We need a motor for our household clothes dryers. One motor does both jobs: a belt at one end turns the drum, and the blower wheel sits on the other end. Plan on 1.5 million a year. Some go out as repair parts, so pack what a serviceman needs to remake two burnt wires. It has to give 1/3 hp (249 W) at 1,700 rpm or better on 120 V, 60 Hz, in 40 °C air full of lint, for ten years without anyone oiling it. The heater (240 V, up to 22 A) may be live only while the motor is really turning, and the motor has to see to that itself. The start button is momentary, so the motor must keep itself running once it's let go. If the drum jams, the motor must survive and be ready for the next press of the button without a service call. Frame metal earthed, please, and no hum in the cabinet.

It drops into the existing cabinet. The cradle clamps two 63.5 mm rounds, 166 mm apart centre to centre. The belt runs 24.8 mm outboard of one, has four ribs at 1.6 mm pitch and pulls 220 N. The drum is 670 mm across and should turn at 40 to 50 rpm, with the motor going anticlockwise seen from the belt end. The blower seats on a shoulder 36 mm outboard of the other round, on a shaft end 11 mm long with a 3/8-24 left-hand thread. Servicemen hold the shaft with a 7/16 inch spanner. The harness plug takes a row of seven 6.35 x 0.8 mm tabs, one of them dead, at pitches of 5.7, 11.3, 5.7, 16.8, 5.6 and 5.7 mm. You have 150 mm of width and 165 mm of height, and the cradle is good for 5 kg.

Aim for a factory cost of $25. We're a small-motor plant. The only aluminium we cast today is A380, and the line has nobody to fit or scrape parts by hand.

## Design

**One shaft for drum and blower**

The drum sets the speed. At 45 rpm and 670 mm, a two-pole motor running near 3,450 rpm would need an 8.7 mm pulley, smaller than the 9.53 mm thread I want inside it. Six poles stay below 1,200 rpm and miss the 1,700. So it is four poles, 1,800 rpm synchronous, with a 17.5 mm pulley: 1,700 x 17.5 / 670 = 44 rpm. At about 1,725 rpm, 249 W is 1.38 N m.

A magnet motor with electronics would be lighter, but I don't see it at $25. A split-phase induction motor needs only a second winding and a switch, and I need a switch for the heater anyway. The main winding is 0.85 mm wire, 126 turns a pole; the start winding is 0.5 mm, 66 turns, and its higher resistance shifts its current. The eight slots nearest the middles of the core's flats hold start wire only, so I make them shallow and keep 16.8 mm of iron behind them.

The core is 133 mm square and 25.6 mm thick, which leaves 17 mm of the width free. Cost decides the sheet: 32 stampings of 0.8 mm DC01 instead of 51 of 0.5 mm. The rotor sheet is the slug from the stator's bore, so one die makes both. The price is iron loss, since eddy loss rises with thickness squared, about 2.6 times that of 0.5 mm sheet.

The rotor has 28 closed slots with a cage cast through them, skewed by 8 degrees. The cage is A380, because that is what we cast. It conducts about 23 % IACS, against 60 % for rotor aluminium 170.1. The bars are sized for the better metal, and this is the design's worst weakness; I come back to it below.

The shaft is C45, 12.7 mm on the journals. The belt acts 40.1 mm beyond the bearing's middle: 220 N x 40.1 mm over a section modulus of 201 mm³ is 44 MPa. In the 8 mm thread relief it is 220 x 6.8 / 50.3 = 30 MPa. Both reverse at every turn. Even tripled for the relief's sharp corner, 30 MPa makes 90, against a fatigue strength of about 250 for C45. Pulley and blower screw against shoulders, right-handed and left-handed, so the load tightens both.

**Holding a 0.3 mm air gap without fitting**

The usual frame has a shell or machined spigots, with through bolts. A 1.5 mm steel shell round this core, 120 mm long, weighs about 0.75 kg. It would use up nearly all the 0.8 kg that I have left under the cradle's limit, and shut in the heat. Machined registers need accurate cuts on core and shields.

I leave the frame open. Each end shield is an A380 die casting with four legs that reach into notches at the core's corners. The legs stay as cast, 0.55 to 0.75 mm clear of the notch floor, and epoxy fills the gap. Shims centre the rotor and a fixture sets the end play while it cures, so nobody fits anything. Only the hub bores, a groove in one of them and three screw holes are machined. The arms are channels with floors of about 2.5 mm, and draft.

Epoxy insulates, so the earth needs its own path. A tinned bronze spring clips over the core in each notch, bears on a weld seam and touches the legs of both shields. The dryer's earth wire goes on a tab on the pulley-end shield.

A 129 mm moulded fan turns round the coil ends at the blower end and throws air through the open frame.

**Proof that it is turning**

A current relay could drop the start winding, but current does not prove rotation, and the heater needs that proof. A centrifugal governor gives it and does both jobs.

Two levers with riveted steel weights pivot on a moulded base on the shaft. Springs hold them in, and their fingers hold out a sliding sleeve. When the weights swing out, the sleeve moves 4.8 mm toward the rotor. The springs' lever arm shrinks on the way, so the sleeve snaps over. I estimate that it throws near 1,350 rpm and returns near 870, both still to be tested, because friction shifts them.

At rest the sleeve's disc presses a rocking arm that lifts two bronze blades. One blade joins the start winding. When the sleeve retreats, that blade drops onto the run contact, which keeps the motor fed after the button is released, and the other blade closes the heater circuit. The arm stops against the case with the disc about 0.9 mm away, so nothing rubs while running. The open gaps are 1.3 mm for the motor and 2 mm for the heater, whose contacts are rated 25 A.

Case, cover and arm are flame-retardant PBT mouldings. The terminals are stamped brass, set at the plug's pitches. A bought self-resetting protector, ordered for 38 A locked rotor, sits in the common lead.

**Ten years on one filling of oil**

Ball bearings would last, but they cost more and pass on noise. I check sintered bronze at the pulley end. The reaction is 220 x 175.5 / 135.4 = 285 N. Over 12.7 x 19.4 mm that is 1.2 MPa, and at 1.15 m/s about 1.3 MPa m/s, which oiled bronze can carry, its usual limit being about 1.75. The bearings are pressed into the hubs.

Each bearing has a felt round it. Oil that creeps along the shaft is flung off by washers, caught in a drawn steel cup or cap, and led back through wicking and four holes in the hub. Nylon washers run against the bearings' flanges with 0.2 mm of play at each end, backed by rubber. Bearings, felts, cups, caps, cushions and, but for their colour, cradle rings are the same at both ends, and one rubber washer serves as damper and as oil slinger. That halves the tooling for these parts.

Rubber cushions, keyed to the hubs, carry the nylon cradle rings. A nylon cone snaps into the pulley-end hub and covers the shaft, so that a slack belt can't wind onto it.

**Putting it together**

1. Weld the stator stack; line, wind, wedge and varnish it.
2. Cast the cage, press in the shaft and skim the rotor on its journals. Press on governor and fan, then add the washers.
3. Build the switch. Fit bearings, wicks, felts and cups to the shields, and screw the switch to the pulley-end one.
4. Put the rotor in the stator, shim it, clip on the earth springs, slide on both shields and pour the epoxy.
5. Screw on the earth tab and connect the leads. Fit slingers, caps, cushions, rings, cone and pulley.
6. Label and pack with two push-on terminals and about 100 mm of wire sleeve, for repairs.

**Where it stands against the brief**

- **249 W at 1,700 rpm: missed with the A380 cage.** I estimate about 0.6 N m at 1,710 rpm, and rated torque only below 1,560. I would not release the motor until we can cast the cage in 170.1; even then I expect it only just to reach 1,700. That leaves no margin, so the torque must be worked out with the cage warm, and the stack lengthened if it falls short.
- Drum speed: 44 rpm at 1,700, so met there. With the A380 cage at full load it falls to about 41 or lower, so it hangs on the same change.
- Cradle, belt line, blower thread and plug pitches: met as given, with 63.5 mm rings 166 mm apart, the belt 24.8 mm and the blower's shoulder 36 mm outboard. The windings are joined to turn it anticlockwise seen from the belt end. The spanner flat leaves 11.05 mm for a 11.11 mm jaw.
- Width 133 of 150 mm and height 147.5 of 165 mm over the switch: met. Mass about 4.2 of 5 kg: met.
- Belt pull: met on shaft stress and bearing load; the bonded frame and the rubber mounts are to be tested.
- Heater: the contacts are rated 25 A; the warming of the bronze blade and the switching speeds are to be tested.
- Staying on after the button is released: the run contact does it, to be tested with the governor.
- Earthing: path provided, but the springs are drawn without squeeze on the as-cast legs. Their free height must be set for the casting tolerance; its resistance is to be tested.
- 40 °C air and lint, jammed drum, ten years, hum: to be tested. The thick sheet makes the heat run the one to watch.
- No hand fitting: met by shims and fixture. Repair bits: packed.
- $25: not costed. The shared stamping die, as-cast legs and common end parts serve it.
- 1.5 million a year: not shown. The number of fixtures has to be worked out from the epoxy's curing time.

design.py (build123d, millimetres) builds the pieces and their assembly, and ends with product, the parts list, where each made piece names the folder of its shop programs. Its other words: bodies: what moves as one, the first standing still; joins: how the copies of a body hold; joints: a tree, each at 0 in the pose drawn; stops: copies that meet at the end of a range; loops: pins that close a linkage; followers: pushed along until they touch; springs: their two ends; cables: drawn only; order: each copy with the way it comes from, and how far; show: about six seconds of the product at work; stands: false if it is held, hung or bolted down; mounted: what a wall, door or bench holds; along: threaded on before the wire is fixed; beside: lies by the product; bends: pressed aside as the other moves; part_of: the larger machine; limbs: a latch, tab or flap that bends as part of its piece; yearly: how many are made in a year; spec: the ratings, loads, sizes and flows of such a product. Part 1 of 2:

FILE: design.py
"""Clothes dryer drive motor: split phase, four poles, 1/3 hp, 120 V, 60 Hz."""
import math
from functools import cache

from build123d import *


# Along the motor z counts from the middle of the core toward the pulley; y is up. Profiles are (radius, z) or (x, y), then a corner radius.
DRAFT, FINE_DRAFT = 1, 0.5
TIGHT, VERY_TIGHT = 0.04, 0.09  # interference of stiff, and of thin or moulded pieces

# Stator
CORE, CORE_FLAT, NOTCH_R = 133, 106, 79.1  # the notches leave 0.55 for epoxy under the as-cast legs
SHEET, SHEETS = 0.8, 32
FACE = SHEET * SHEETS / 2
BORE, AIR_GAP = 84, 0.3
SLOTS, TOOTH, MOUTH, SLOT_TOP = 36, 3.6, 2.2, 43
SLOT_PITCH = 360 / SLOTS
SHORT_SLOT, DEEP_SLOT = 47.5, 56.3  # to the centre of the round bottom
SLOT_ANGLES = [SLOT_PITCH * (k + 0.5) for k in range(SLOTS)]
SHORT_SLOTS = [a for a in SLOT_ANGLES if min(a % 90, -a % 90) < SLOT_PITCH]
DEEP_SLOTS = [a for a in SLOT_ANGLES if a not in SHORT_SLOTS]
FILM, CUFF = 0.25, 3.6
WEDGE_LEG, WEDGE_ANGLE = 3, 90 - SLOT_PITCH / 2  # the wedge's legs lap the liner, for creepage
LABEL_W, LABEL_H, LABEL_T = 97, 18.5, 0.15

# Windings: enamelled wire; concentric coils in even layers, where inserted wires lie at random
POLES, ENAMEL, BEND_START, LEAD_Z = 4, 0.04, 4.5, 21
MAIN_POLES = [360 / POLES * k for k in range(POLES)]
START_POLES = [a + 180 / POLES for a in MAIN_POLES]
ACROSS = (1.5, 0.5, -0.5, -1.5)  # four columns of wire in a slot
MAIN_WIRE, MAIN_PITCH, MAIN_HIGH, MAIN_STEP = 0.85, 1, 25.5, 1.4
MAIN_LAYERS = [49.4 + MAIN_PITCH * k for k in range(9)]
MAIN_COLUMNS = [44.45, 42.9] + [slot + 1.4 * k for slot in (35, 25, 15) for k in ACROSS]  # 126 turns a pole
START_WIRE, START_PITCH, START_HIGH, START_STEP = 0.5, 0.6, 23, 1
START_LAYERS = [43.8 + START_PITCH * k for k in range(6)]
START_COLUMNS = [slot + 1.08 * k for slot in (40, 30, 20) for k in ACROSS][:-1]  # 66 turns a pole

# End shields
LEG_W, LEG_IN, LEG_OUT, LEG_TOP_R, KNEE_R, LEG_TIP, LEG_DRAFT = 17.6, 79.45, 85.5, 79.5, 71.5, 1.5, 1.5
BLOWER_END = dict(step=FACE, shoulder=31, knee=53.5, top=61, crown=74)
PULLEY_END = dict(step=22, shoulder=25.5, knee=43, top=53.5, crown=72)
CHANNEL_W, CHANNEL_FROM, CAST_WALL = 11, 36, 2.5
HUB_VALLEY, HUB_CORNER, HUB_FACE, HUB_END = 32.2, 39, 55, 88
HUB_POCKET, HUB_POCKET_R = 56.5, 17
COLLAR_R, COLLAR_TOP, KEY_W, SPIGOT_R = 24.5, 76.5, 14, 21
BOSS_R, BOSS_FROM, BOSS_TO, WEB_FROM, WEB_TO = 12.5, 66, 77, 72, 75
OIL_HOLE, OIL_HOLE_R, STOCK, LEAD_IN = 2.6, 14.7, 0.2, 0.35
SWELL_R, SWELL_OUT, SWELL_AT = 2.7, 0.7, 50  # ribs on the hub's sides and ejector pads on the arms
SCREW_X, SCREW_Y, SCREW_D, SCREW_L = 34, 57, 4, 25
TAP_DEPTH, PILOT, PILOT_DEPTH, CORED_D, CORED_DEPTH = 7.8, 3.3, 9, 3.1, 7  # M4
PAD_Z, PAD_T, PAD_W, GUSSET_T, GUSSET_Z = 54, 2.7, 15, 3.6, 35
PEG_D, PEG_Z, PEG_FOOT_D, PEG_FOOT_Z = 8.4, 42, 13.6, 49
EARTH_R, EARTH_Z, EARTH_D, EARTH_H, EARTH_L, EARTH_SCREW_L = 45, 66, 8.6, 12, 14, 8  # for the dryer's earth wire
LOCK_D, LOCK_BORE, LOCK_T = 7.6, 4.1, 0.9  # DIN 127 B
BOND_W, BOND_T, BOND_R, BOND_FLAT, BOND_ANGLE, HOOK_ANGLE = 3, 0.5, 1.5, 10, 12, 95  # springs that carry the earth across the glued joints
BOND_CROWN, BOND_GROOVE = LEG_IN + 0.35, BOND_W + 0.4
BOND_FLOOR = BOND_CROWN - BOND_T - (FACE - BOND_FLAT / 2) * math.tan(math.radians(BOND_ANGLE))
BEAD_R, BEAD_U = 2.4, 82

# Bearings and mounts
BEARING_D, FLANGE_D, BEARING_L, BEARING_PLAY, END_PLAY = 19, 22.5, 20, 0.06, 0.2  # the play closes to 0.04 when pressed in
FELT_D, FELT_T = 34, 8
CUP_D, CUP_H, CUP_T, CUP_R, CUP_HOLE, CUP_Z = 35, 10, 0.6, 4, 21, 51
CAP_H, CAP_R, CAP_HOLE, CAP_Z = 7, 2.5, 15, 84  # the outer oil caps
WASHER_D, THRUST_T, DAMPER_T, THRUST_Z, SLINGER_Z = 20, 1.5, 1, 55, 80
BEARING_Z = THRUST_Z + DAMPER_T + THRUST_T + END_PLAY
FLANGE_L = BOSS_FROM - BEARING_Z
CONE_FROM, CONE_TO, CONE_TIP_D, CONE_WALL = CAP_Z + 0.1, 100.5, 26.5, 1.5
BARB, BARB_Z, CATCH_D, CATCH_W = 0.4, 86.4, 36, 2  # the cone snaps into a groove of the hub
RING_D, RING_BORE, RING_W, RING_Z = 63.5, 58, 10.5, 83  # 2 1/2 inch cradle ring
LIP_W, LIP_H, LUG_H, LIPS = 2.3, 0.6, 1.8, 12
SQUEEZE = 0.5

# Rotor
SHAFT_D, SEAT_D, FAN_SEAT_D, CENTRE_DEPTH = 12.7, 12.9, 12.8, 2.5  # the seats, over their knurls, and the centre holes
THREAD_D, THREAD_P, RELIEF_D, RELIEF_L = 9.53, 25.4 / 24, 8, 2.2  # 3/8-24 UNF, left hand at the blower
BLOWER_TIP, BLOWER_SEAT, PULLEY_SEAT, PULLEY_TIP = -130, -119, 101, 114.5
FLAT_X, FLAT_FROM, FLAT_TO = -4.7, -102, -91  # for a 7/16 inch spanner
WAISTS, WAIST_W, WAIST_DEPTH = (-100.6, -93.4), 4.8, 0.6
ROTOR_D = BORE - 2 * AIR_GAP  # as skimmed; the sheets are the slugs from the stator's bore
BARS, BAR_FROM, BAR_R, ROTOR_TOOTH, SKEW = 28, 30, 38.9, 4.3, 8  # closed slots
END_RING_IN, END_RING_OUT, END_RING_H = 29.5, 41.4, 8
VANES, VANE_T, FAN_R, FAN_RING_IN, FAN_RING = 12, 2.4, 64.5, 61.8, (17, 21.6)
FAN_UNDER, FAN_TOP, FAN_DISC_R, FAN_DISC_T, FAN_HUB_D, FAN_GRIP = 43.5, 50, 27, 2.5, 21, 38
SPACER_D = 17.4  # the hubs of fan and governor reach from the rotor's core to the thrust washers
PULLEY_AF, PULLEY_D, PULLEY_L = 22.2, 17.5, 14.7
GROOVES, GROOVE_P, GROOVE_DEPTH, GROOVE_ROOT, GROOVE_ANGLE, GROOVE_Z = 4, 1.6, 1.1, 0.5, 40, 6.8  # poly-V belt, section PH

# Governor
# The springs' lever arm shrinks as the weights swing out, so it snaps over at about 1350 rpm, and back at about 870.
PIVOT_X, PIVOT_Z, PIN_D, PIN_L = 22.5, 36, 2, 22
FINGER, FINGER_R, STROKE = 8.2, 1.5, 4.8
SWING = 2 * math.degrees(math.atan(STROKE / 2 / FINGER))
LEVER_T, LEVER_W, LEVER_BACK, CHEEK_H, BAR_H = 1, 15, 4.5, 7, 10
EAR_W, EAR_NECK, EAR_NOTCH = 6, 2.4, 1.8
WEIGHT_D, WEIGHT_L, WEIGHT_ARM, STEM_D, HEAD_D, HEAD_H = 12, 13, 10, 5, 7.5, 1.5
SPRING_D, SPRING_WIRE, SPRING_COILS, SPRING_FREE, SPRING_Y, SPRING_ARM = 6, 0.6, 28, 31, 19, 5.5
SPRING_L, SPRING_Z = 2 * (PIVOT_X + LEVER_BACK), PIVOT_Z - SPRING_ARM  # drawn between the ears; each hook reaches 1.3 further, round its ear's neck
BAR_TOP = -SPRING_ARM - EAR_NOTCH / 2
GUIDE, GUIDE_R, GUIDE_TOP, GUIDE_WAIST, GUIDE_GRIP, BASE_T, POST_W, POST_T = 17.5, 4.5, 49, 19, 25, 2.5, 9, 3.5
SLEEVE_W, SLEEVE_FROM, SLEEVE_TO, DISC_D, DISC_T, RIB_X, RIB_T = 22, 34, 48, 46, 2, 15.3, 2.5

# Switch
CASE_TOP, SHROUD_Y, SHROUD_X, CASE_WALL, CASE_RIM = 81, 71, 32.5, 2.2, 70.5
CASE_HALF = [(23, 36, 3), (42.5, SCREW_Y, 4), (SHROUD_X, 68.5, 2), (SHROUD_X, CASE_TOP)]
ROOM_HALF = [(22.2, 38.2, 1.5), (35, 51.6, 1), (29.5, 54, 1), (29.5, SHROUD_Y - 3, 1)]
CORING_HALF = [(36, 61.3, 0.8), (30.5, SHROUD_Y - 3)]
BARRIER_X, BARRIER_Y = (-23, -5), (52.7, 53.9)  # between the heater's and the motor's contacts
FLOOR_Z, COVER_T, BLOCK_X, BLOCK_Z, PLUG_RELIEF = PAD_Z + 2, 2, 23, 59.3, 0.6
LATCH_L, LATCH_W, LATCH_Y, LATCH_Z = 2.5, 4, 76, 65.3
TOWER_X, TOWER_Y, TOWER_Z, TOWER_RIBS = (-23, 19), (62, 74), 38, (-8, 3, 16.5)
TURRET_Z, BUTTRESS_Z, BUTTRESS_W, DIVIDER_Z = 35.5, 43, 2.5, 61
CLIP_X, CLIP_BARB, CLIP_NOSE = (3, 9), 0.8, 3  # the snap hook that holds the protector
PROTECTOR_X, PROTECTOR_Y, PROTECTOR_Z, SOCKET_L = (-18.5, 12), (64, 72), 24, 7
TAB_T, TAB_W, TAB_L, TAB_Z, LEAD_TAB_W = 0.8, 6.35, 8, 66.2, 4.75  # 1/4 and 3/16 inch quick-connect tabs, IEC 61210
LEAD_TAB_Z = FLOOR_Z + LEAD_TAB_W / 2
DETENT_D, DETENT_DROP, LEAD_DETENT_D, LEAD_DETENT_DROP = 1.7, 4.5, 1.4, 3.2  # their detent holes
TONGUE_W, TONGUE_DROP, COVER_PLAY = 2.8, 1.5, 0.2  # the tongues that anchor them
TAB_SLOT = TAB_T - 0.06  # tight, so that the blades can't rock their terminals
TAB_X = {"2": -25.4, "6": -19.7, "4": -8.4, "3": -2.7, "5": 14.1, "idle": 19.7, "1": 25.4}
BLADE_W, BLADE_Z, BLADE_TIP, BLADE_R, ROOT_L, CRANK, CRANK_DROP = 10, 63.5, -17, 1.5, 6.8, 6.6, 6.3
RIVET_D, RIVET_DROP, RIVETS = 1.6, 4.4, (-2.4, 2.4)
START_Y, START_T, START_GAP, HEATER_Y, HEATER_T, HEATER_GAP = 60.9, 0.3, 1.3, 49.5, 0.5, 2
CONTACT_X, CONTACT_H, CONTACT_SHANK, FOOT_REACH, SMALL_CONTACT, LARGE_CONTACT = -13.5, 1.5, 3, 3.5, 5, 6
ARM_X, ARM_Y, ARM_Z, ARM_T, ARM_SWING, ARM_PIN_L = 0, 42, 50.5, 4, 10, 10
ARM_LEG, ARM_REACH, ARM_BACK, BUMP_R, OVERTRAVEL = 22.5, 14.5, 4, 1.5, 0.2
WINDOWS = (HEATER_Y - 7, HEATER_Y), (54, 61.05)  # for the arm's fingers
LINE_TAB_Y, FLAG_X, FLAG_Y, TIE_BUNDLE = 68, -2.5, 71, 2  # the bare flag stands 3.7 clear of the core

# Loose parts
SPARE_AT, SPARE_PITCH, STRIP_L, STRIP_W, SPARE_H = (134, 48), 20, 37, 6.5, 4.4
LOOM_AT, LOOM_D, LOOM_ROOT, LOOM_PITCH, LOOM_RIBS = (86.5, -39.5), 9.5, 7.6, 2.63, 39

LOW = (Align.CENTER, Align.CENTER, Align.MIN)


def polar(r, angle, z=0):
    """A point at an angle from the top, toward +x."""
    return Vector(r * math.sin(math.radians(angle)), r * math.cos(math.radians(angle)), z)


def lean(length, angle=DRAFT):
    return length * math.tan(math.radians(angle))


def level(z):
    return Plane.XY.offset(z)


def mirrored(half):
    return half + [(-x, *rest) for x, *rest in half[::-1]]


def outline(points):
    with BuildSketch() as shape:
        Polygon(*[p[:2] for p in points], align=None)
        for x, y, radius in [p for p in points if len(p) == 3]:
            fillet(shape.vertices().sort_by_distance((x, y, 0))[0], radius)
    return shape.sketch


def span(x, y, radius=None):
    """A rectangle between two values of x and two of y."""
    corners = [(x[0], y[0]), (x[1], y[0]), (x[1], y[1]), (x[0], y[1])]
    return outline([(*c, radius) for c in corners] if radius else corners)


def bow(half, leg, angle, t, radius):
    """A strip's section: a flat under y = 0, with a leg bent down by the angle at each side."""
    tip = Vector(half, 0) + polar(leg, 90 + angle)
    foot = tip + polar(t, 180 + angle)
    return outline(mirrored([(half, 0, radius + t), (tip.X, tip.Y), (foot.X, foot.Y), (half - lean(t, angle / 2), -t, radius)]))


def turned(points, arc=360):
    with BuildPart() as body:
        with BuildSketch(Plane.XZ):
            add(outline(points))
        revolve(axis=Axis.Z, revolution_arc=arc)
    return body.part


def tube(bore, outside, length):
    return turned([(bore / 2, 0), (outside / 2, 0), (outside / 2, length), (bore / 2, length)])


# Stator

def slot_shape(centre, start, inset=0, count=SLOTS, tooth=TOOTH):
    """A slot between parallel teeth, from radius start to its round end."""
    half, side = math.pi / count, tooth / 2 + inset
    radius, x = centre * math.sin(half) - side, start * math.tan(half) - side / math.cos(half)
    with BuildSketch() as slot:
        with BuildLine():
            end = (radius * math.cos(half), centre - radius * math.sin(half))
            Polyline((-end[0], end[1]), (-x, start), (x, start), end)
            ThreePointArc(end, (0, centre + radius), (-end[0], end[1]))
        make_face()
    return slot.sketch


def core_shape():
    notch = (CORE - CORE_FLAT) / math.sqrt(2)
    with BuildSketch() as core:
        with PolarLocations(CORE / 2 + NOTCH_R / 3, 4, 45):
            Rectangle(NOTCH_R, notch)
        Circle(NOTCH_R, mode=Mode.SUBTRACT)
    notches = core.sketch
    with BuildSketch() as core:
        Rectangle(CORE, CORE)
        add(notches, mode=Mode.SUBTRACT)
        with PolarLocations(BOND_FLOOR + 2, 4, 45):  # grooves for the stack's weld seams and the earth springs
            Rectangle(4, BOND_GROOVE, mode=Mode.SUBTRACT)
    return core.sketch


def make_stator_lamination():
    with BuildPart() as sheet:
        with BuildSketch():
            add(core_shape())
            Circle(BORE / 2, mode=Mode.SUBTRACT)
            for angle in SLOT_ANGLES:
                add(slot_shape(SHORT_SLOT if angle in SHORT_SLOTS else DEEP_SLOT, SLOT_TOP), rotation=angle, mode=Mode.SUBTRACT)
            with PolarLocations(BORE / 2, SLOTS, SLOT_PITCH / 2):
                Rectangle(3, MOUTH, mode=Mode.SUBTRACT)
        extrude(amount=SHEET)
    return sheet.part


def make_liner(centre):
    with BuildPart() as liner:
        with BuildSketch():
            add(slot_shape(centre, SLOT_TOP))
            add(slot_shape(centre, SLOT_TOP - 1, FILM), mode=Mode.SUBTRACT)
        extrude(amount=FACE + CUFF, both=True)
    return liner.part


def make_short_liner():
    return make_liner(SHORT_SLOT)


def make_deep_liner():
    return make_liner(DEEP_SLOT)


WEDGE_HALF = lean(SLOT_TOP, SLOT_PITCH / 2) - (TOOTH / 2 + FILM) / math.cos(math.radians(SLOT_PITCH / 2))


def make_slot_wedge():
    with BuildPart() as wedge:
        with BuildSketch():
            add(bow(WEDGE_HALF, WEDGE_LEG, WEDGE_ANGLE, FILM, FILM))
        extrude(amount=FACE + CUFF, both=True)
    return wedge.part


def make_label():
    with BuildPart() as label:
        with BuildSketch():
            RectangleRounded(LABEL_W, LABEL_H, 2)
        extrude(amount=LABEL_T)
    return label.part


def end_turn(a, b, side, high, r):
    """Two quarter bends that take the wire from slot place a to b, round the bore at radius r."""
    bend = min(high - BEND_START, abs(b.X - a.X) / 2 - 1)
    way, flat = math.copysign(bend, b.X - a.X), abs(b.X - a.X) / 2 - bend
    y, foot, top = (r + math.sqrt(r * r - flat * flat)) / 2, side * (FACE + high - bend), side * (FACE + high)
    return [(Vector(a.X, a.Y, foot), Vector(a.X + way, y, top)), (Vector(b.X - way, y, top), Vector(b.X, b.Y, foot))]


def pole_bends(layers, columns, high, step):
    """Start and end of every bend of one pole: column by column, in and out through the layers."""
    turns = [(r, a, high - k * step) for k, a in enumerate(columns) for r in layers[::1 if k % 2 else -1]]
    bends = []
    for (r, a, h), (r2, a2, h2) in zip(turns, turns[1:]):
        over = (r + r2) / 2 if r != r2 else r + (layers[1] - layers[0]) * (0.5 if r == layers[-1] else -0.5)
        bends += end_turn(polar(r, -a), polar(r, a), -1, h, r) + end_turn(polar(r, a), polar(r2, -a2), 1, (h + h2) / 2, over)
    return bends + end_turn(polar(r2, -a2), polar(r2, a2), -1, h2, r2)


def coil_ends(bends):
    first, last = bends[0][0], bends[-1][1]
    return Vector(first.X, first.Y, LEAD_Z), Vector(last.X, last.Y, FACE + CUFF)


def make_coil(bends, wire):
    """One wire: straight runs, and quarter bends that climb evenly in y."""
    def section(at, heading):
        return Wire.make_circle((wire + ENAMEL) / 2, Plane(at, x_dir=(0, 1, 0), z_dir=heading))

    at, end = coil_ends(bends)
    heading = Vector(0, 0, -1)
    skin = [Face(section(at, heading))]
    for start, stop in bends:
        rise = Vector(0, stop.Y - start.Y, 0)
        ahead = heading * abs(stop.X - start.X)
        aside = stop - start - rise - ahead
        steps = [(k / 4, math.sin(k * math.pi / 8), math.cos(k * math.pi / 8)) for k in range(5)]
        skin.append(Face.extrude(section(at, heading).edge(), start - at))
        skin += Shell.make_loft([section(start + rise * f + ahead * s + aside * (1 - c), ahead * c + aside * s) for f, s, c in steps]).faces()
        at, heading = stop, aside.normalized()
    return Solid(Shell(skin + [Face.extrude(section(at, heading).edge(), end - at), Face(section(end, heading))]))


MAIN_BENDS = pole_bends(MAIN_LAYERS, MAIN_COLUMNS, MAIN_HIGH, MAIN_STEP)
START_BENDS = pole_bends(START_LAYERS, START_COLUMNS, START_HIGH, START_STEP)


def make_main_coil():
    return make_coil(MAIN_BENDS, MAIN_WIRE)


def make_start_coil():
    return make_coil(START_BENDS, START_WIRE)


# End shields

def shield_inside(shoulder, knee, wall=0, **_):
    """The inner contour of legs and arms, or the floor of their channels."""
    return [(LEG_IN + wall, shoulder), (KNEE_R + wall, knee + wall, 8 + wall), (HUB_CORNER + 1, HUB_FACE + wall)]


def hub_section(stock):
    """From the hub's face through oil room, bearing seat and outer cup seat to its end. stock: as cast."""
    cup, seat, step, cap = CUP_D / 2, BEARING_D / 2, CUP_Z + CUP_H, CAP_Z - CAP_H
    room, mouth, cast, chamfer = cup - 0.5, stock, 2.5 * stock, 1 + stock / LEAD_IN
    return [(cup + LEAD_IN, HUB_FACE), (cup - mouth, HUB_FACE + chamfer), *([(cup, step)] if not stock else []), (room, step), (room - 0.4, WEB_FROM, 1), (BOSS_R + 0.3, WEB_FROM, 1),
            (BOSS_R, BOSS_FROM), (seat - cast, BOSS_FROM), (seat - mouth, BOSS_TO), (BOSS_R, BOSS_TO), (BOSS_R + 0.2, WEB_TO, 1), (room - 0.2, WEB_TO, 1),
            (room, cap), *([(cup, cap)] if not stock else []), (cup - mouth, HUB_END - chamfer / 2), (cup + LEAD_IN, HUB_END)]

def make_shield(step, shoulder, knee, top, crown, stock):
    star = [(Rot(0, 0, a) * Pos(u, t)).position for a in (45, 135, 225, 315)
            for u, t in [(HUB_CORNER, -LEG_W / 2), (LEG_OUT + 5, -LEG_W / 2), (LEG_OUT + 5, LEG_W / 2), (HUB_CORNER, LEG_W / 2), (HUB_VALLEY / math.sqrt(2),) * 2]]
    outside = [(SPIGOT_R - 0.2, HUB_END), (SPIGOT_R, crown), (COLLAR_R, crown), (LEG_TOP_R, top, 3), (LEG_OUT, shoulder),
               (LEG_OUT - lean(shoulder - step), step), (LEG_OUT - 1.1, step), (LEG_OUT - 1.5, LEG_TIP), (LEG_IN + 0.4, LEG_TIP)]
    under_crown = lambda r: crown - 3 - (crown - top) * (r - COLLAR_R) / (LEG_TOP_R - COLLAR_R)
    with BuildPart() as channels:
        with BuildSketch(level(shoulder + 1)):
            with PolarLocations(CHANNEL_FROM + 30, 4, 45):
                RectangleRounded(60, CHANNEL_W, 2)
        extrude(amount=HUB_END - shoulder, taper=-DRAFT)
        add(turned([(0, shoulder), *shield_inside(shoulder, knee, CAST_WALL), (0, HUB_FACE + CAST_WALL)]), mode=Mode.SUBTRACT)
    with BuildPart() as pocket:
        with BuildSketch(level(HUB_FACE - 1)):
            RectangleRounded(HUB_POCKET, HUB_POCKET, HUB_POCKET_R)
        extrude(amount=20, taper=2.5)
        add(turned([(SPIGOT_R - 0.4, HUB_FACE - 1), (40, HUB_FACE - 1), (40, under_crown(40)), (SPIGOT_R + 0.4, under_crown(SPIGOT_R), 1)]), mode=Mode.INTERSECT)
    with BuildPart() as shield:
        with BuildSketch(level(shoulder)) as plan:
            add(outline([(p.X, p.Y) for p in star]))
        extrude(amount=HUB_END - shoulder + 1, taper=LEG_DRAFT)
        extrude(plan.sketch, amount=-shoulder, taper=DRAFT)
        with BuildSketch(level(shoulder)):
            with PolarLocations(HUB_VALLEY + SWELL_OUT - SWELL_R, 4):
                Circle(SWELL_R)
            with PolarLocations(SWELL_AT, 4, 45), GridLocations(1, LEG_W + 2 * (SWELL_OUT - SWELL_R), 1, 2):
                Circle(SWELL_R)
        extrude(amount=HUB_END - shoulder, taper=LEG_DRAFT)
        add(turned(shield_inside(shoulder, knee) + hub_section(stock) + outside), mode=Mode.INTERSECT)
        add([channels.part, pocket.part], mode=Mode.SUBTRACT)
        with BuildSketch(level(crown - 1)):  # collar, notched for the cushion's keys
            Circle(COLLAR_R + 0.2)
            Circle(SPIGOT_R - 2, mode=Mode.SUBTRACT)
            for angle in (45, 135):
                Rectangle(3 * COLLAR_R, KEY_W, angle, mode=Mode.SUBTRACT)
        extrude(amount=COLLAR_TOP - crown + 1, taper=3)
        with BuildSketch(level(WEB_FROM - 1)):  # oil returns
            with PolarLocations(OIL_HOLE_R, 4):
                Circle(OIL_HOLE / 2 + 0.15)
        extrude(amount=WEB_TO - WEB_FROM + 2, taper=3, mode=Mode.SUBTRACT)
    return shield.part


@cache
def make_blower_shield(stock=0):
    return make_shield(**BLOWER_END, stock=stock)


def pad_places():
    """At each switch screw, with x pointing to the nearest arm."""
    return [Location((side * SCREW_X, SCREW_Y), 270 + side * 45) for side in (1, -1)]


PAD_REACH = (SCREW_Y - SCREW_X) / math.sqrt(2) - CHANNEL_W / 2 - 1.1
EARTH = Rot(0, 0, -45) * Pos(EARTH_R, 0, EARTH_Z)
CATCH_Z = BARB_Z + 0.1 - CATCH_W
SCREW_HOLES = [EARTH, *[Pos(side * SCREW_X, SCREW_Y, PAD_Z) for side in (1, -1)]]
CORED_HOLE = [(0, -CORED_DEPTH), (CORED_D / 2 - 0.3, -CORED_DEPTH), (CORED_D / 2, 0)]
TAPPED_HOLE = [(0, -PILOT_DEPTH - lean(PILOT / 2, 20)), (PILOT / 2, -PILOT_DEPTH), (PILOT / 2, -TAP_DEPTH), (SCREW_D / 2, -TAP_DEPTH), (SCREW_D / 2, 0)]


@cache
def make_pulley_shield(stock=0):
    with BuildPart() as gussets:  # one under each pad
        for place in pad_places():
            for z, thick, half in ((PAD_Z - PAD_T, GUSSET_T, PAD_W / 2), (GUSSET_Z, GUSSET_T - lean(PAD_Z - PAD_T - GUSSET_Z, LEG_DRAFT), PAD_W / 2 + 0.5)):
                with BuildSketch(level(z)):
                    add(place * span((PAD_REACH - thick, PAD_REACH), (-half, half)))
            loft()
        add(turned([(0, PULLEY_END["shoulder"]), *shield_inside(**PULLEY_END), (0, HUB_FACE)]), mode=Mode.SUBTRACT)
    with BuildPart() as shield:
        add([make_shield(**PULLEY_END, stock=stock), gussets.part])
        with BuildSketch(level(PAD_Z - PAD_T)):
            with Locations(pad_places()):
                add(outline([(PAD_REACH, PAD_W / 2), (-PAD_W / 2, PAD_W / 2, 7), (-PAD_W / 2, -PAD_W / 2, 7), (PAD_REACH, -PAD_W / 2)]))
        extrude(amount=PAD_T, taper=3)
        with Locations(*[(side * SCREW_X, SCREW_Y) for side in (1, -1)]):
            add(turned([(0, PEG_Z), (PEG_D / 2 - 1.7, PEG_Z, 0.8), (PEG_D / 2, PEG_FOOT_Z, 1), (PEG_FOOT_D / 2 - 0.2, PEG_FOOT_Z, 0.8), (PEG_FOOT_D / 2, PAD_Z - PAD_T), (0, PAD_Z - PAD_T)]))
        with Locations(EARTH):
            add(turned([(0, -EARTH_H), (EARTH_D / 2 + 0.2, -EARTH_H), (EARTH_D / 2 - 0.2, 0), (0, 0)]))
        with Locations(SCREW_HOLES):
            add(turned((CORED_HOLE if stock else TAPPED_HOLE) + [(0, 0)]), mode=Mode.SUBTRACT)
        if not stock:
            with Locations((0, 0, CATCH_Z)):
                Cylinder(CATCH_D / 2, CATCH_W, align=LOW, mode=Mode.SUBTRACT)
    return shield.part


def make_earth_tab():
    with BuildPart() as tab:
        with BuildSketch():
            Circle(EARTH_D / 2 + 0.5)
            add(outline([(0, -TAB_W / 2), (EARTH_L, -TAB_W / 2, 1), (EARTH_L, TAB_W / 2, 1), (0, TAB_W / 2)]))
            Circle(SCREW_D / 2 + 0.15, mode=Mode.SUBTRACT)
            with Locations((EARTH_L - DETENT_DROP, 0)):
                Circle(DETENT_D / 2, mode=Mode.SUBTRACT)
        extrude(amount=TAB_T)
    return tab.part


BOND_RAMP, HOOK_SETBACK = (FACE - BOND_FLAT / 2) / math.cos(math.radians(BOND_ANGLE)), lean(BOND_R, HOOK_ANGLE / 2)
HOOK_L = -HOOK_SETBACK * math.cos(math.radians(BOND_ANGLE)) / math.cos(math.radians(BOND_ANGLE + HOOK_ANGLE))


def make_earth_spring():
    """A bow that clips over both faces of the core. It bears on the ends of a weld seam, and the legs of both shields ride up on its crown."""
    ramp, hook = 90 + BOND_ANGLE, 90 + BOND_ANGLE + HOOK_ANGLE
    crown = Vector(BOND_FLAT / 2, -BOND_T)
    knee = crown + polar(BOND_RAMP + HOOK_SETBACK, ramp)
    tip = knee + polar(HOOK_L, hook)
    back = [crown + Vector(lean(BOND_T, BOND_ANGLE / 2), BOND_T), knee + polar(BOND_T, ramp - 90) + polar(lean(BOND_T, HOOK_ANGLE / 2), ramp), tip + polar(BOND_T, hook - 90)]
    radii = [[BOND_R + BOND_T]] * 2 + [[]] * 2 + [[BOND_R]] * 2
    with BuildPart() as spring:
        with BuildSketch():
            add(outline(mirrored([(p.X, p.Y, *r) for p, r in zip(back + [tip, knee, crown], radii)])))
        extrude(amount=BOND_W / 2, both=True)
    return spring.part


def make_adhesive_bead():
    """Epoxy under a pair of legs, down both their sides and across their tips."""
    with BuildPart() as bead:
        with Locations((BEAD_U, LEG_W / 2 - 0.4), (BEAD_U, 0.4 - LEG_W / 2)):
            add(turned([(0, 0.3 - FACE), (BEAD_R, 0.3 - FACE, 2), (BEAD_R, FACE - 0.3, 2), (0, FACE - 0.3)]))
        add(turned([(NOTCH_R - 1, -6), (LEG_OUT, -6, 3), (LEG_OUT, 6, 3), (NOTCH_R - 1, 6)], 11.4), rotation=(0, 0, -5.7))
        with BuildSketch():
            add(span((NOTCH_R - 2, BEAD_U), (0.8 - LEG_W / 2, LEG_W / 2 - 0.8)))
        extrude(amount=FACE - 1, both=True)
        add([Rot(0, 0, -45) * s for s in (make_pulley_shield(), Rot(180, 0, 0) * make_blower_shield())], mode=Mode.SUBTRACT)
        with BuildSketch():
            add(core_shape(), rotation=45)
        extrude(amount=FACE, both=True, mode=Mode.SUBTRACT)
        with Locations((BOND_CROWN - 2, 0)):
            Box(4, BOND_GROOVE, 2 * FACE, mode=Mode.SUBTRACT)
    return bead.part


# Bearings and mounts

def make_bearing(stock=0):
    """Its flange is pressed home against the hub's boss, and takes the thrust."""
    bore, outside, flange = (SHAFT_D + BEARING_PLAY) / 2 - stock, (BEARING_D + TIGHT) / 2 + stock, FLANGE_D / 2
    end = lambda r: [(bore, 0.3), (bore + 0.2, 0.3), (bore + 0.5, 0), (r - 0.6, 0), (r - 0.2, 0.4), (r, 0.4)]
    return turned(end(flange) + [(flange, FLANGE_L), (outside, FLANGE_L)] + [(r, BEARING_L - z) for r, z in end(outside)[::-1]])


def make_oil_felt():
    return tube(FLANGE_D - SQUEEZE, FELT_D, FELT_T)


CUP_OUT = (CUP_D + VERY_TIGHT) / 2


def make_cup(height, radius, hole):
    r = CUP_OUT
    return turned([(hole / 2, 0), (r, 0, radius), (r, height), (r - CUP_T, height), (r - CUP_T, CUP_T, radius - CUP_T), (hole / 2, CUP_T)])


def make_oil_cup():
    return make_cup(CUP_H, CUP_R, CUP_HOLE)


def make_oil_cap():
    return make_cup(CAP_H, CAP_R, CAP_HOLE)


def make_return_wick():
    """It lines the cap round the slinger, and leads the oil through the web's holes back to the felt"""
    inside, outside, top = BOSS_R + 0.5, CUP_OUT - CUP_T, CAP_Z - CUP_T
    with BuildPart() as wick:
        add(turned([(inside, BOSS_FROM), (outside, BOSS_FROM), (outside, top, CAP_R - CUP_T), (inside, top)]))
        add(make_blower_shield(), mode=Mode.SUBTRACT)
    return wick.part


def make_thrust_washer():
    return tube(SHAFT_D + 0.2, WASHER_D, THRUST_T)


def make_damper_washer():
    return tube(SHAFT_D - SQUEEZE, WASHER_D, DAMPER_T)


def make_belt_cone():
    r, tip, hole = CUP_D / 2, CONE_TIP_D / 2, SHAFT_D / 2 + 0.5
    return turned([(r - CONE_WALL, CONE_FROM), (r - 0.25, CONE_FROM), (r + BARB, BARB_Z - 0.4), (r + BARB, BARB_Z), (r, BARB_Z), (r - 0.07, HUB_END), (tip, CONE_TO, 1.5),
                   (hole, CONE_TO), (hole, CONE_TO - CONE_WALL), (tip - CONE_WALL + 0.4, CONE_TO - CONE_WALL, 0.6), (r - CONE_WALL - 0.1, HUB_END)])


def make_cushion():
    bore, rim, foot = SPIGOT_R - SQUEEZE - 0.1, RING_BORE / 2 + SQUEEZE, RING_Z - RING_W / 2
    groove = [(rim - 2.5, HUB_END), (rim - 3.2, HUB_END - 4, 0.8), (bore + 3.2, HUB_END - 4, 0.8), (bore + 2.5, HUB_END)]
    with BuildPart() as cushion:
        with BuildSketch(level(COLLAR_TOP)):
            for angle in (45, 135):
                Rectangle(3 * COLLAR_R, KEY_W, angle)
            Circle(COLLAR_R, mode=Mode.INTERSECT)
            Circle(bore, mode=Mode.SUBTRACT)
        extrude(amount=BLOWER_END["crown"] - COLLAR_TOP)
        add(turned([(bore, COLLAR_TOP), (COLLAR_R + 1, COLLAR_TOP), (rim, foot), (rim, HUB_END), *groove, (bore, HUB_END)]))
    return cushion.part


def lip_sectors():
    """Start angle, side and height of each lip; the three at the left are the locating lugs."""
    return [(360 / LIPS * (k - 0.5), 1 if k % 2 else -1, LUG_H if abs(k - LIPS / 2) < 2 else LIP_H) for k in range(LIPS)]


def make_cradle_ring():
    r, bore, edge = RING_D / 2, RING_BORE / 2, RING_W / 2
    bead = [(bore, 1.2), (bore - SQUEEZE, 0), (bore, -1.2)]  # bites into the cushion
    with BuildPart() as ring:
        for angle, side, lip in lip_sectors():
            section = [*bead, (bore + 0.1, -edge), (r - 0.1, -edge), (r + 0.1, edge - LIP_W), (r + lip, edge - LIP_W), (r + lip - 0.05, edge), (bore + 0.1, edge)]
            add(turned([(x, side * z) for x, z in section], 360 / LIPS), rotation=(0, 0, angle))
    return ring.part


# Rotor

def shaft_end(seat, tip):
    """Profile of a threaded end, from its shoulder to the tip."""
    way, r = math.copysign(1, tip), SHAFT_D / 2
    return [(r, seat - way), (r - 0.8, seat), (RELIEF_D / 2, seat), (RELIEF_D / 2, seat + way * RELIEF_L), (THREAD_D / 2, seat + way * (RELIEF_L + 0.8)),
            (THREAD_D / 2, tip - way * 1.2), (THREAD_D / 2 - 1.2, tip), (lean(CENTRE_DEPTH, 30), tip), (0, tip - way * CENTRE_DEPTH)]


SEATS = [(FAN_SEAT_D, -FAN_TOP, -FAN_GRIP), (SEAT_D, -FACE, GUIDE_GRIP)]  # knurled, their crests ground to size; drawn plain


def make_shaft():
    r = SHAFT_D / 2
    waists = [p for z in WAISTS for p in ((r, z - WAIST_W / 2), (r - WAIST_DEPTH, z - 0.5), (r - WAIST_DEPTH, z + 0.5), (r, z + WAIST_W / 2))]
    seats = [p for d, start, end in SEATS for p in ((r, start), (d / 2, start), (d / 2, end), (r, end))]
    with BuildPart() as shaft:
        add(turned(shaft_end(BLOWER_SEAT, BLOWER_TIP)[::-1] + waists + seats + shaft_end(PULLEY_SEAT, PULLEY_TIP)))
        with BuildSketch(Plane.XZ):  # spanner flat
            add(span((-SHAFT_D, FLAT_X), (FLAT_FROM, FLAT_TO)))
        extrude(amount=SHAFT_D, both=True, mode=Mode.SUBTRACT)
    return shaft.part


def bar_shape(inset=0):
    return slot_shape(BAR_R, BAR_FROM + inset, inset, BARS, ROTOR_TOOTH)


def make_rotor_lamination():
    with BuildPart() as sheet:
        with BuildSketch():
            Circle(ROTOR_D / 2)
            Circle((SEAT_D - TIGHT) / 2, mode=Mode.SUBTRACT)
            with PolarLocations(0, BARS):
                add(bar_shape(), mode=Mode.SUBTRACT)
        extrude(amount=SHEET)
    return sheet.part


def rotor_stack():
    return [Location((0, 0, k * SHEET - FACE), SKEW * ((k + 0.5) / SHEETS - 0.5)) for k in range(SHEETS)]


def end_ring(side):
    taper = lean(END_RING_H, 5)
    section = [(END_RING_IN, 0), (END_RING_OUT, 0), (END_RING_OUT - taper, END_RING_H, 1), (END_RING_IN + taper, END_RING_H, 1)]
    return turned([(r, side * (FACE + z), *radius) for r, z, *radius in section])


def make_cage():
    """The rotor is balanced by drilling the end rings; each needs other holes, so none is drawn"""
    with BuildPart() as bar:
        for k in (-1, 0, 1):
            with BuildSketch(level(k * FACE).rotated((0, 0, k * SKEW / 2))):
                add(bar_shape(0.048))  # clear of the steps between the skewed sheets
        loft()
    with BuildPart() as cage:
        add([end_ring(1), end_ring(-1)])
        with PolarLocations(0, BARS):
            add(bar.part)
    return cage.part


def moulded_bore(seat, start, waist, end):
    """Drafted both ways from its waist, for a press fit on the shaft's knurl."""
    return [((seat - VERY_TIGHT) / 2 + lean(abs(z - waist), FINE_DRAFT), z) for z in (start, waist, end)]


FAN_INSIDE = [(FAN_RING_IN, FAN_RING[0]), (FAN_RING_IN - 0.1, FAN_RING[1]), (FAN_RING_IN - 0.6, FAN_UNDER, 1.5)]


def make_fan():
    hub, spacer, disc = FAN_HUB_D / 2, SPACER_D / 2, FAN_UNDER + FAN_DISC_T
    with BuildPart() as fan:
        with BuildSketch(level(FAN_RING[0])):
            with PolarLocations(FAN_R * 0.7, VANES):
                Rectangle(FAN_R * 0.8, VANE_T)
        extrude(amount=FAN_TOP, taper=FINE_DRAFT)
        add(turned([*FAN_INSIDE, (FAN_DISC_R - 5, FAN_UNDER), (FAN_DISC_R - 5, disc), (FAN_DISC_R + 8, FAN_TOP), (FAN_R - 0.6, FAN_TOP, 1.5), (FAN_R, FAN_RING[0])]), mode=Mode.INTERSECT)
        add(turned([*FAN_INSIDE[:2], (FAN_R - 0.6 * (FAN_RING[1] - FAN_RING[0]) / (FAN_TOP - FAN_RING[0]), FAN_RING[1]), (FAN_R, FAN_RING[0])]))
        add(turned([(spacer, FACE), (spacer + lean(FAN_UNDER - FACE, FINE_DRAFT), FAN_UNDER, 0.8), (FAN_DISC_R, FAN_UNDER), (FAN_DISC_R - 0.1, disc), (hub, disc, 0.8), (hub - 0.1, FAN_TOP),
                    (spacer + 0.4, FAN_TOP), (spacer + 0.3, THRUST_Z), *moulded_bore(FAN_SEAT_D, THRUST_Z, FAN_UNDER, FACE)]))
    return fan.part


def groove_places():
    return [GROOVE_Z + GROOVE_P * (k - (GROOVES - 1) / 2) for k in range(GROOVES)]


PULLEY_CORNER = PULLEY_AF / math.sqrt(3)
PULLEY_FLANGES = [(PULLEY_CORNER, 0.9), (PULLEY_D / 2, 3), (PULLEY_D / 2, PULLEY_L - 4.1), (PULLEY_CORNER, PULLEY_L - 1.4)]


def make_pulley():
    r, root = PULLEY_D / 2, GROOVE_ROOT / 2
    mouth = root + lean(GROOVE_DEPTH, GROOVE_ANGLE / 2)
    grooves = [p for z in groove_places() for p in ((r, z - mouth), (r - GROOVE_DEPTH, z - root), (r - GROOVE_DEPTH, z + root), (r, z + mouth))]
    with BuildPart() as pulley:
        with BuildSketch():
            RegularPolygon(PULLEY_AF / 2, 6, major_radius=False)
        extrude(amount=PULLEY_L)
        add(turned([(THREAD_D / 2, 0), (PULLEY_CORNER, 0), *PULLEY_FLANGES[:2], *grooves, *PULLEY_FLANGES[2:], (PULLEY_CORNER, PULLEY_L), (THREAD_D / 2, PULLEY_L)]), mode=Mode.INTERSECT)
    return pulley.part


# Governor

POST_Y = LEVER_W / 2 + 0.2


def governor_pins():
    """The holes through the posts."""
    with BuildPart() as holes:
        with Locations((PIVOT_X, 0, PIVOT_Z), (-PIVOT_X, 0, PIVOT_Z)):
            Cylinder((PIN_D - TIGHT) / 2, 2 * PIN_L, rotation=(90, 0, 0))
    return holes.part


def make_governor_base():
    floor, stop = FACE + BASE_T, PIVOT_X + LEVER_BACK + lean(PIVOT_Z - WEIGHT_ARM - BAR_H / 2 - FACE - BASE_T, FINE_DRAFT)
    with BuildPart() as base:
        with BuildSketch(level(FACE)):
            RectangleRounded(2 * stop + 0.4, 2 * (POST_Y + POST_T) + 0.6, 1)
        extrude(amount=BASE_T, taper=DRAFT)
        with BuildSketch(level(floor)):
            RectangleRounded(GUIDE, GUIDE, GUIDE_R)
        extrude(amount=GUIDE_TOP - floor, taper=FINE_DRAFT)
        with BuildSketch(level(GUIDE_TOP)):
            Circle(SPACER_D / 2 - 0.3)
        extrude(amount=THRUST_Z - GUIDE_TOP, taper=FINE_DRAFT)
        with BuildSketch(level(floor)):  # posts: they carry the pins, and stop the levers at rest
            with GridLocations(2 * stop - POST_W, 2 * POST_Y + POST_T, 2, 2):
                RectangleRounded(POST_W, POST_T, 0.6)
        extrude(amount=PIVOT_Z + 3.5 - floor, taper=FINE_DRAFT)
        with BuildSketch(level(floor)):  # ribs: they hold the posts apart against the springs, and stop the sleeve at speed
            with GridLocations(1, 2 * POST_Y + POST_T, 1, 2):
                Rectangle(2 * PIVOT_X, RIB_T)
        extrude(amount=SLEEVE_FROM - STROKE - floor, taper=FINE_DRAFT)
        add(turned([(0, FACE), *moulded_bore(SEAT_D, FACE, GUIDE_WAIST, THRUST_Z), (0, THRUST_Z)]), mode=Mode.SUBTRACT)
        add(governor_pins(), mode=Mode.SUBTRACT)
    return base.part


SEAT_Z, SEAT_H = PIVOT_Z + STROKE / 2, 2 * FINGER_R + 0.3

def make_governor_sleeve():
    under = SLEEVE_TO - DISC_T
    with BuildPart() as sleeve:
        with BuildSketch(level(under)):
            with GridLocations(1, LEVER_W - LEVER_T, 1, 2):
                Rectangle(2 * RIB_X + 0.2, RIB_T)
        extrude(amount=SLEEVE_FROM - under, taper=FINE_DRAFT)
        with Locations(*[(side * (SLEEVE_W / 2 + 5), 0, SEAT_Z) for side in (1, -1)]):  # seats for the levers' fingers
            Box(10, SLEEVE_W, SEAT_H, mode=Mode.SUBTRACT)
        with BuildSketch(level(under)):
            RectangleRounded(SLEEVE_W, SLEEVE_W, 6)
        extrude(amount=SLEEVE_FROM - under, taper=FINE_DRAFT)
        add(turned([(0, under), (DISC_D / 2, under), (DISC_D / 2 - 0.02, under + 0.8), (DISC_D / 2 - 2, SLEEVE_TO), (0, SLEEVE_TO)]))  # the bevel leads the switch arm on
        with BuildSketch(level(SLEEVE_FROM)):
            RectangleRounded(GUIDE, GUIDE, GUIDE_R)  # the guide's draft gives it 0.3 of play
        extrude(amount=SLEEVE_TO - SLEEVE_FROM, taper=FINE_DRAFT, mode=Mode.SUBTRACT)
    return sleeve.part


def cheek_shape():
    """One cheek of a lever, with its finger, about the pivot."""
    h, tip = CHEEK_H / 2, STROKE / 2
    with BuildSketch() as cheek:
        add(outline([(LEVER_BACK - LEVER_T, -h), (LEVER_BACK - LEVER_T, h), (-2, h, 2), (1.5 - FINGER, tip + 0.6), (-FINGER, tip + 0.6), (-FINGER, tip - 1.1), (1.5 - FINGER, tip - 1.1), (-2.5, -h, 2)]))
        with Locations((-FINGER, tip)):
            Circle(FINGER_R)
        Circle(PIN_D / 2 + 0.08, mode=Mode.SUBTRACT)
    return cheek.sketch


def back_shape():
    """A lever's back: a neck, the bar that carries the weight, and two ears, notched to seat the springs' hooks."""
    neck, foot, chin, crown = LEVER_W / 2 - 2 * LEVER_T, -BAR_H / 2 - WEIGHT_ARM, BAR_TOP + EAR_NOTCH, EAR_W / 2 - SPRING_ARM
    ear = mirrored([(EAR_NECK / 2, BAR_TOP, 0.5), (EAR_NECK / 2, chin, 0.5), (EAR_W / 2, chin, 0.5), (EAR_W / 2, crown, 1)])
    outer = SPRING_Y + EAR_W / 2
    with BuildSketch() as back:
        add(outline(mirrored([(POST_Y + 2, foot, 4), (outer, BAR_TOP - 3, 3), (outer, BAR_TOP, 0.5), *[(SPRING_Y + x, *rest) for x, *rest in ear], (neck, BAR_TOP, 0.6), (neck, CHEEK_H / 2)])))
        with Locations((0, -WEIGHT_ARM)):
            Circle(STEM_D / 2, mode=Mode.SUBTRACT)
    return back.sketch


def make_governor_lever():
    t, back, w = LEVER_T, LEVER_BACK, LEVER_W / 2
    with BuildPart() as lever:
        with BuildSketch():
            add(outline([(back - 1.5 * t, w), (back + t, w, 2 * t), (back + t, -w, 2 * t), (back - 1.5 * t, -w), (back - 1.5 * t, t - w), (back, t - w, t), (back, w - t, t), (back - 1.5 * t, w - t)]))
        extrude(amount=CHEEK_H / 2, both=True)
        with BuildSketch(Plane.YZ.offset(back)):
            add(back_shape())
        extrude(amount=t)
        with BuildSketch(Plane.XZ.offset(-w), Plane.XZ.offset(w - t)):
            add(cheek_shape())
        extrude(amount=t)
    return lever.part


def make_governor_weight():
    r, stem = WEIGHT_D / 2, STEM_D / 2
    return turned([(0, -WEIGHT_L), (r, -WEIGHT_L, 0.5), (r, 0, 0.5), (stem, 0), (stem, LEVER_T), (HEAD_D / 2, LEVER_T), (HEAD_D / 2, LEVER_T + HEAD_H, 0.6), (0, LEVER_T + HEAD_H)])


def make_governor_spring():
    return tube(SPRING_D - 2 * SPRING_WIRE, SPRING_D, SPRING_L)


def make_pin(length):
    """A hinge pin, knurled at one end for plastics; drawn plain"""
    return turned([(0, 0), (PIN_D / 2 - 0.2, 0), (PIN_D / 2, 0.2), (PIN_D / 2, length - 0.2), (PIN_D / 2 - 0.2, length), (0, length)])


# Switch

def arm_pin_hole():
    with BuildPart() as hole:
        with Locations((ARM_X, ARM_Y, ARM_Z)):
            Cylinder((PIN_D - TIGHT) / 2, ARM_PIN_L + 2, rotation=(0, 90, 0))
    return hole.part


def tongue_pockets(z, depth, funnel=0):
    with BuildPart() as pockets:
        with BuildSketch(level(z)):
            with Locations(*[(x, SHROUD_Y - TONGUE_DROP) for x in TAB_X.values()]):
                Rectangle(TAB_SLOT + 2 * lean(1 - COVER_PLAY, funnel), TONGUE_W + 0.2 + lean(1, funnel))
        extrude(amount=depth, taper=funnel)
    return pockets.part


def case_rooms():
    """What is hollow from the cover's side: contact room, plug shroud, terminal slots, the arm's windows, screw holes, the way to the snap hook."""
    depth = CASE_RIM - FLOOR_Z
    with BuildPart() as rooms:
        with BuildSketch(level(CASE_RIM)):
            add(outline(mirrored(ROOM_HALF)))
            add(outline(mirrored(CORING_HALF)))
            add(span(BARRIER_X, BARRIER_Y), mode=Mode.SUBTRACT)
        extrude(amount=-depth, taper=DRAFT)
        with BuildSketch(level(CASE_RIM)):
            add(span((-BLOCK_X, BLOCK_X), (SHROUD_Y, CASE_TOP + 2)))
        extrude(amount=-depth - PLUG_RELIEF, taper=DRAFT)
        with BuildSketch(level(CASE_RIM)):
            add(span((CASE_WALL - SHROUD_X, SHROUD_X - CASE_WALL), (SHROUD_Y, CASE_TOP + 2)))
        extrude(amount=BLOCK_Z - CASE_RIM, taper=DRAFT)
        with BuildSketch(level(FLOOR_Z)):
            add(span((0.5 - BLOCK_X, BLOCK_X - 0.5), (TOWER_Y[1], CASE_TOP + 1.5)))
            for window in WINDOWS:
                add(span((ARM_X - ARM_T / 2 - 0.3, ARM_X + ARM_T / 2 + 0.3), window))
        extrude(amount=PAD_Z - FLOOR_Z)
        with BuildSketch(level(FLOOR_Z)):
            with Locations(*[(x, SHROUD_Y - 1.8) for x in TAB_X.values()]):
                Rectangle(TAB_SLOT, 4.6)
        extrude(amount=depth, taper=-DRAFT)
        add(tongue_pockets(FLOOR_Z, -1))
        with Locations((TAB_X["4"], SHROUD_Y - TONGUE_DROP, PAD_Z)):
            Box(TAB_SLOT, TONGUE_W + 0.2, 2, align=LOW)
        with Locations(*[(side * SCREW_X, SCREW_Y, PAD_Z) for side in (1, -1)]):
            Cone(2.25, 2.45, CASE_RIM - PAD_Z, align=LOW)
        with BuildSketch(level(PROTECTOR_Z - 0.1)):
            add(span((CLIP_X[0] - 0.2, CLIP_X[1] + 0.2), (PROTECTOR_Y[0] - 0.02, PROTECTOR_Y[0] + 3)))
        extrude(amount=FLOOR_Z + 1 - PROTECTOR_Z, taper=-FINE_DRAFT)
    return rooms.part


def protector_clip():
    """A tongue under the protector; its barb springs up behind the protector's end."""
    under, top, tip = TOWER_Y[0] + lean(PAD_Z - TOWER_Z, FINE_DRAFT), PROTECTOR_Y[0] + CLIP_BARB, PROTECTOR_Z - CLIP_NOSE
    with BuildPart() as clip:
        with BuildSketch(level(TOWER_Z)):
            add(span(CLIP_X, (under, top + lean(TOWER_Z - PROTECTOR_Z, FINE_DRAFT))))
        extrude(amount=tip - TOWER_Z, taper=FINE_DRAFT)
        with BuildSketch(Plane.YZ):  # lead-in
            add(outline([(top - lean(CLIP_NOSE - 0.6, 25), tip), (top + 1, tip), (top + 1, PROTECTOR_Z - 0.6), (top, PROTECTOR_Z - 0.6)]))
        extrude(amount=TOWER_X[1], mode=Mode.SUBTRACT)
    return clip.part


def make_switch_case():
    with BuildPart() as case:
        with BuildSketch(level(CASE_RIM)):
            add(outline(mirrored(CASE_HALF)))
        extrude(amount=PAD_Z - CASE_RIM, taper=DRAFT)
        with BuildSketch(level(LATCH_Z - LATCH_W / 2)):  # catches for the harness plug
            add(outline(mirrored([(SHROUD_X + LATCH_L, LATCH_Y - 2), (SHROUD_X + LATCH_L, LATCH_Y - 1), (SHROUD_X - 0.5, LATCH_Y + 2.5)])))
        extrude(amount=LATCH_W)
        with BuildSketch(level(PAD_Z)):  # corner blocks cored from behind
            for side in (1, -1):
                add(span((side * (BLOCK_X + 2), side * (SHROUD_X - CASE_WALL)), (SHROUD_Y + 1, CASE_TOP - CASE_WALL), 0.6))
        extrude(amount=BLOCK_Z - PAD_Z - 2, taper=DRAFT, mode=Mode.SUBTRACT)
        with BuildSketch(level(PAD_Z)):  # the protector's holder
            add(span(TOWER_X, TOWER_Y, 1))
            for x in TOWER_RIBS:
                add(span((x - 1.3, x + 1.3), (TOWER_Y[1] - 1, TOWER_Y[1] + 2.5)))
        extrude(amount=TOWER_Z - PAD_Z, taper=FINE_DRAFT)
        with BuildSketch(level(PAD_Z)):  # its taller end, with a buttress
            add(span((PROTECTOR_X[1], TOWER_X[1]), TOWER_Y, 1))
        extrude(amount=TURRET_Z - PAD_Z, taper=FINE_DRAFT)
        for z, reach, half in ((PAD_Z, BUTTRESS_W, 1), (BUTTRESS_Z, -0.2, 0.8)):
            with BuildSketch(level(z)):
                add(span((TOWER_X[1] - 1, TOWER_X[1] + reach), (LINE_TAB_Y - half, LINE_TAB_Y + half)))
        loft()
        for z, x in ((TOWER_Z, (TOWER_X[0] + 2, PROTECTOR_X[1])), (TURRET_Z, (PROTECTOR_X[1] + 2, TOWER_X[1] - 2))):
            with BuildSketch(level(z)):
                add(span(x, PROTECTOR_Y))
            extrude(amount=PAD_Z - z, taper=FINE_DRAFT, mode=Mode.SUBTRACT)
        add(protector_clip())
        add(case_rooms(), mode=Mode.SUBTRACT)
        with BuildSketch(level(FLOOR_Z - PLUG_RELIEF)):  # the middle rib runs on between the leads' tabs
            add(span((TOWER_RIBS[1] - 1.3, TOWER_RIBS[1] + 1.3), (SHROUD_Y - 1, TOWER_Y[1] - 0.1)))
        extrude(amount=DIVIDER_Z - FLOOR_Z + PLUG_RELIEF, taper=DRAFT)
        with BuildSketch(level(PAD_Z)):  # ears for the arm's pin
            with Locations(*[(ARM_X + side * (ARM_T / 2 + 0.2 + 1.65), ARM_Y) for side in (1, -1)]):
                Rectangle(3.3, 6.5)
        extrude(amount=ARM_Z - 3.2 - PAD_Z, taper=FINE_DRAFT)
        add(arm_pin_hole(), mode=Mode.SUBTRACT)
    return case.part


def make_switch_cover():
    """The two screws that hold the switch clamp it on the case."""
    with BuildPart() as cover:
        with BuildSketch(level(CASE_RIM)):
            add(outline(mirrored([(x + 0.7 * (y < CASE_TOP), y, *r) for x, y, *r in CASE_HALF])))
        extrude(amount=COVER_T, taper=3)
        with BuildSketch(level(CASE_RIM)):  # a lip that locates it
            add(outline(mirrored(ROOM_HALF)))
            offset(amount=-0.1)
            offset(amount=-1.3, mode=Mode.SUBTRACT)
            add(span((-SHROUD_X, SHROUD_X), (SHROUD_Y - 5, CASE_TOP)), mode=Mode.SUBTRACT)
        extrude(amount=-1.5)
        with Locations(*[(side * SCREW_X, SCREW_Y, CASE_RIM) for side in (1, -1)]):
            Cylinder(SCREW_D / 2 + 0.25, COVER_T, align=LOW, mode=Mode.SUBTRACT)
        with BuildSketch(level(CASE_RIM)):  # room for the harness plug's wall
            add(span((CASE_WALL - SHROUD_X, SHROUD_X - CASE_WALL), (SHROUD_Y + 0.8, CASE_TOP + 1)))
        extrude(amount=PLUG_RELIEF, taper=3, mode=Mode.SUBTRACT)
        add(tongue_pockets(CASE_RIM, 1, funnel=12), mode=Mode.SUBTRACT)
    return cover.part


def make_switch_arm():
    """A bell crank about its pin: the leg rides on the governor's disc, two fingers lift the blades. x runs along the motor."""
    low, high = HEATER_Y - HEATER_T - BUMP_R - ARM_Y, START_Y - START_T - BUMP_R - ARM_Y + OVERTRAVEL
    toe, bridge = SLEEVE_TO + BUMP_R - ARM_Z, WINDOWS[1][0] - ARM_Y
    spine = (PAD_Z - ARM_Z) * math.cos(math.radians(ARM_SWING)) - bridge * math.sin(math.radians(ARM_SWING))  # meets the case at full swing
    with BuildPart() as arm:
        with BuildSketch():
            add(outline([(toe, -ARM_LEG), (toe + 3, -ARM_LEG, 1), (2, -1), (2, low - 3, 0.6), (ARM_REACH, low - 2), (ARM_REACH, low + 0.5), (spine, low + 0.5, 0.6),
                         (spine, high - 4, 0.6), (ARM_REACH, high - 2), (ARM_REACH, high + 0.5), (-ARM_BACK, high + 0.5, 2), (-ARM_BACK, 0)]))
            with Locations((toe, -ARM_LEG), (ARM_REACH, low), (ARM_REACH, high)):
                Circle(BUMP_R)
            Circle(2.8)
            Circle(PIN_D / 2 + 0.08, mode=Mode.SUBTRACT)
        extrude(amount=ARM_T)
    return arm.part
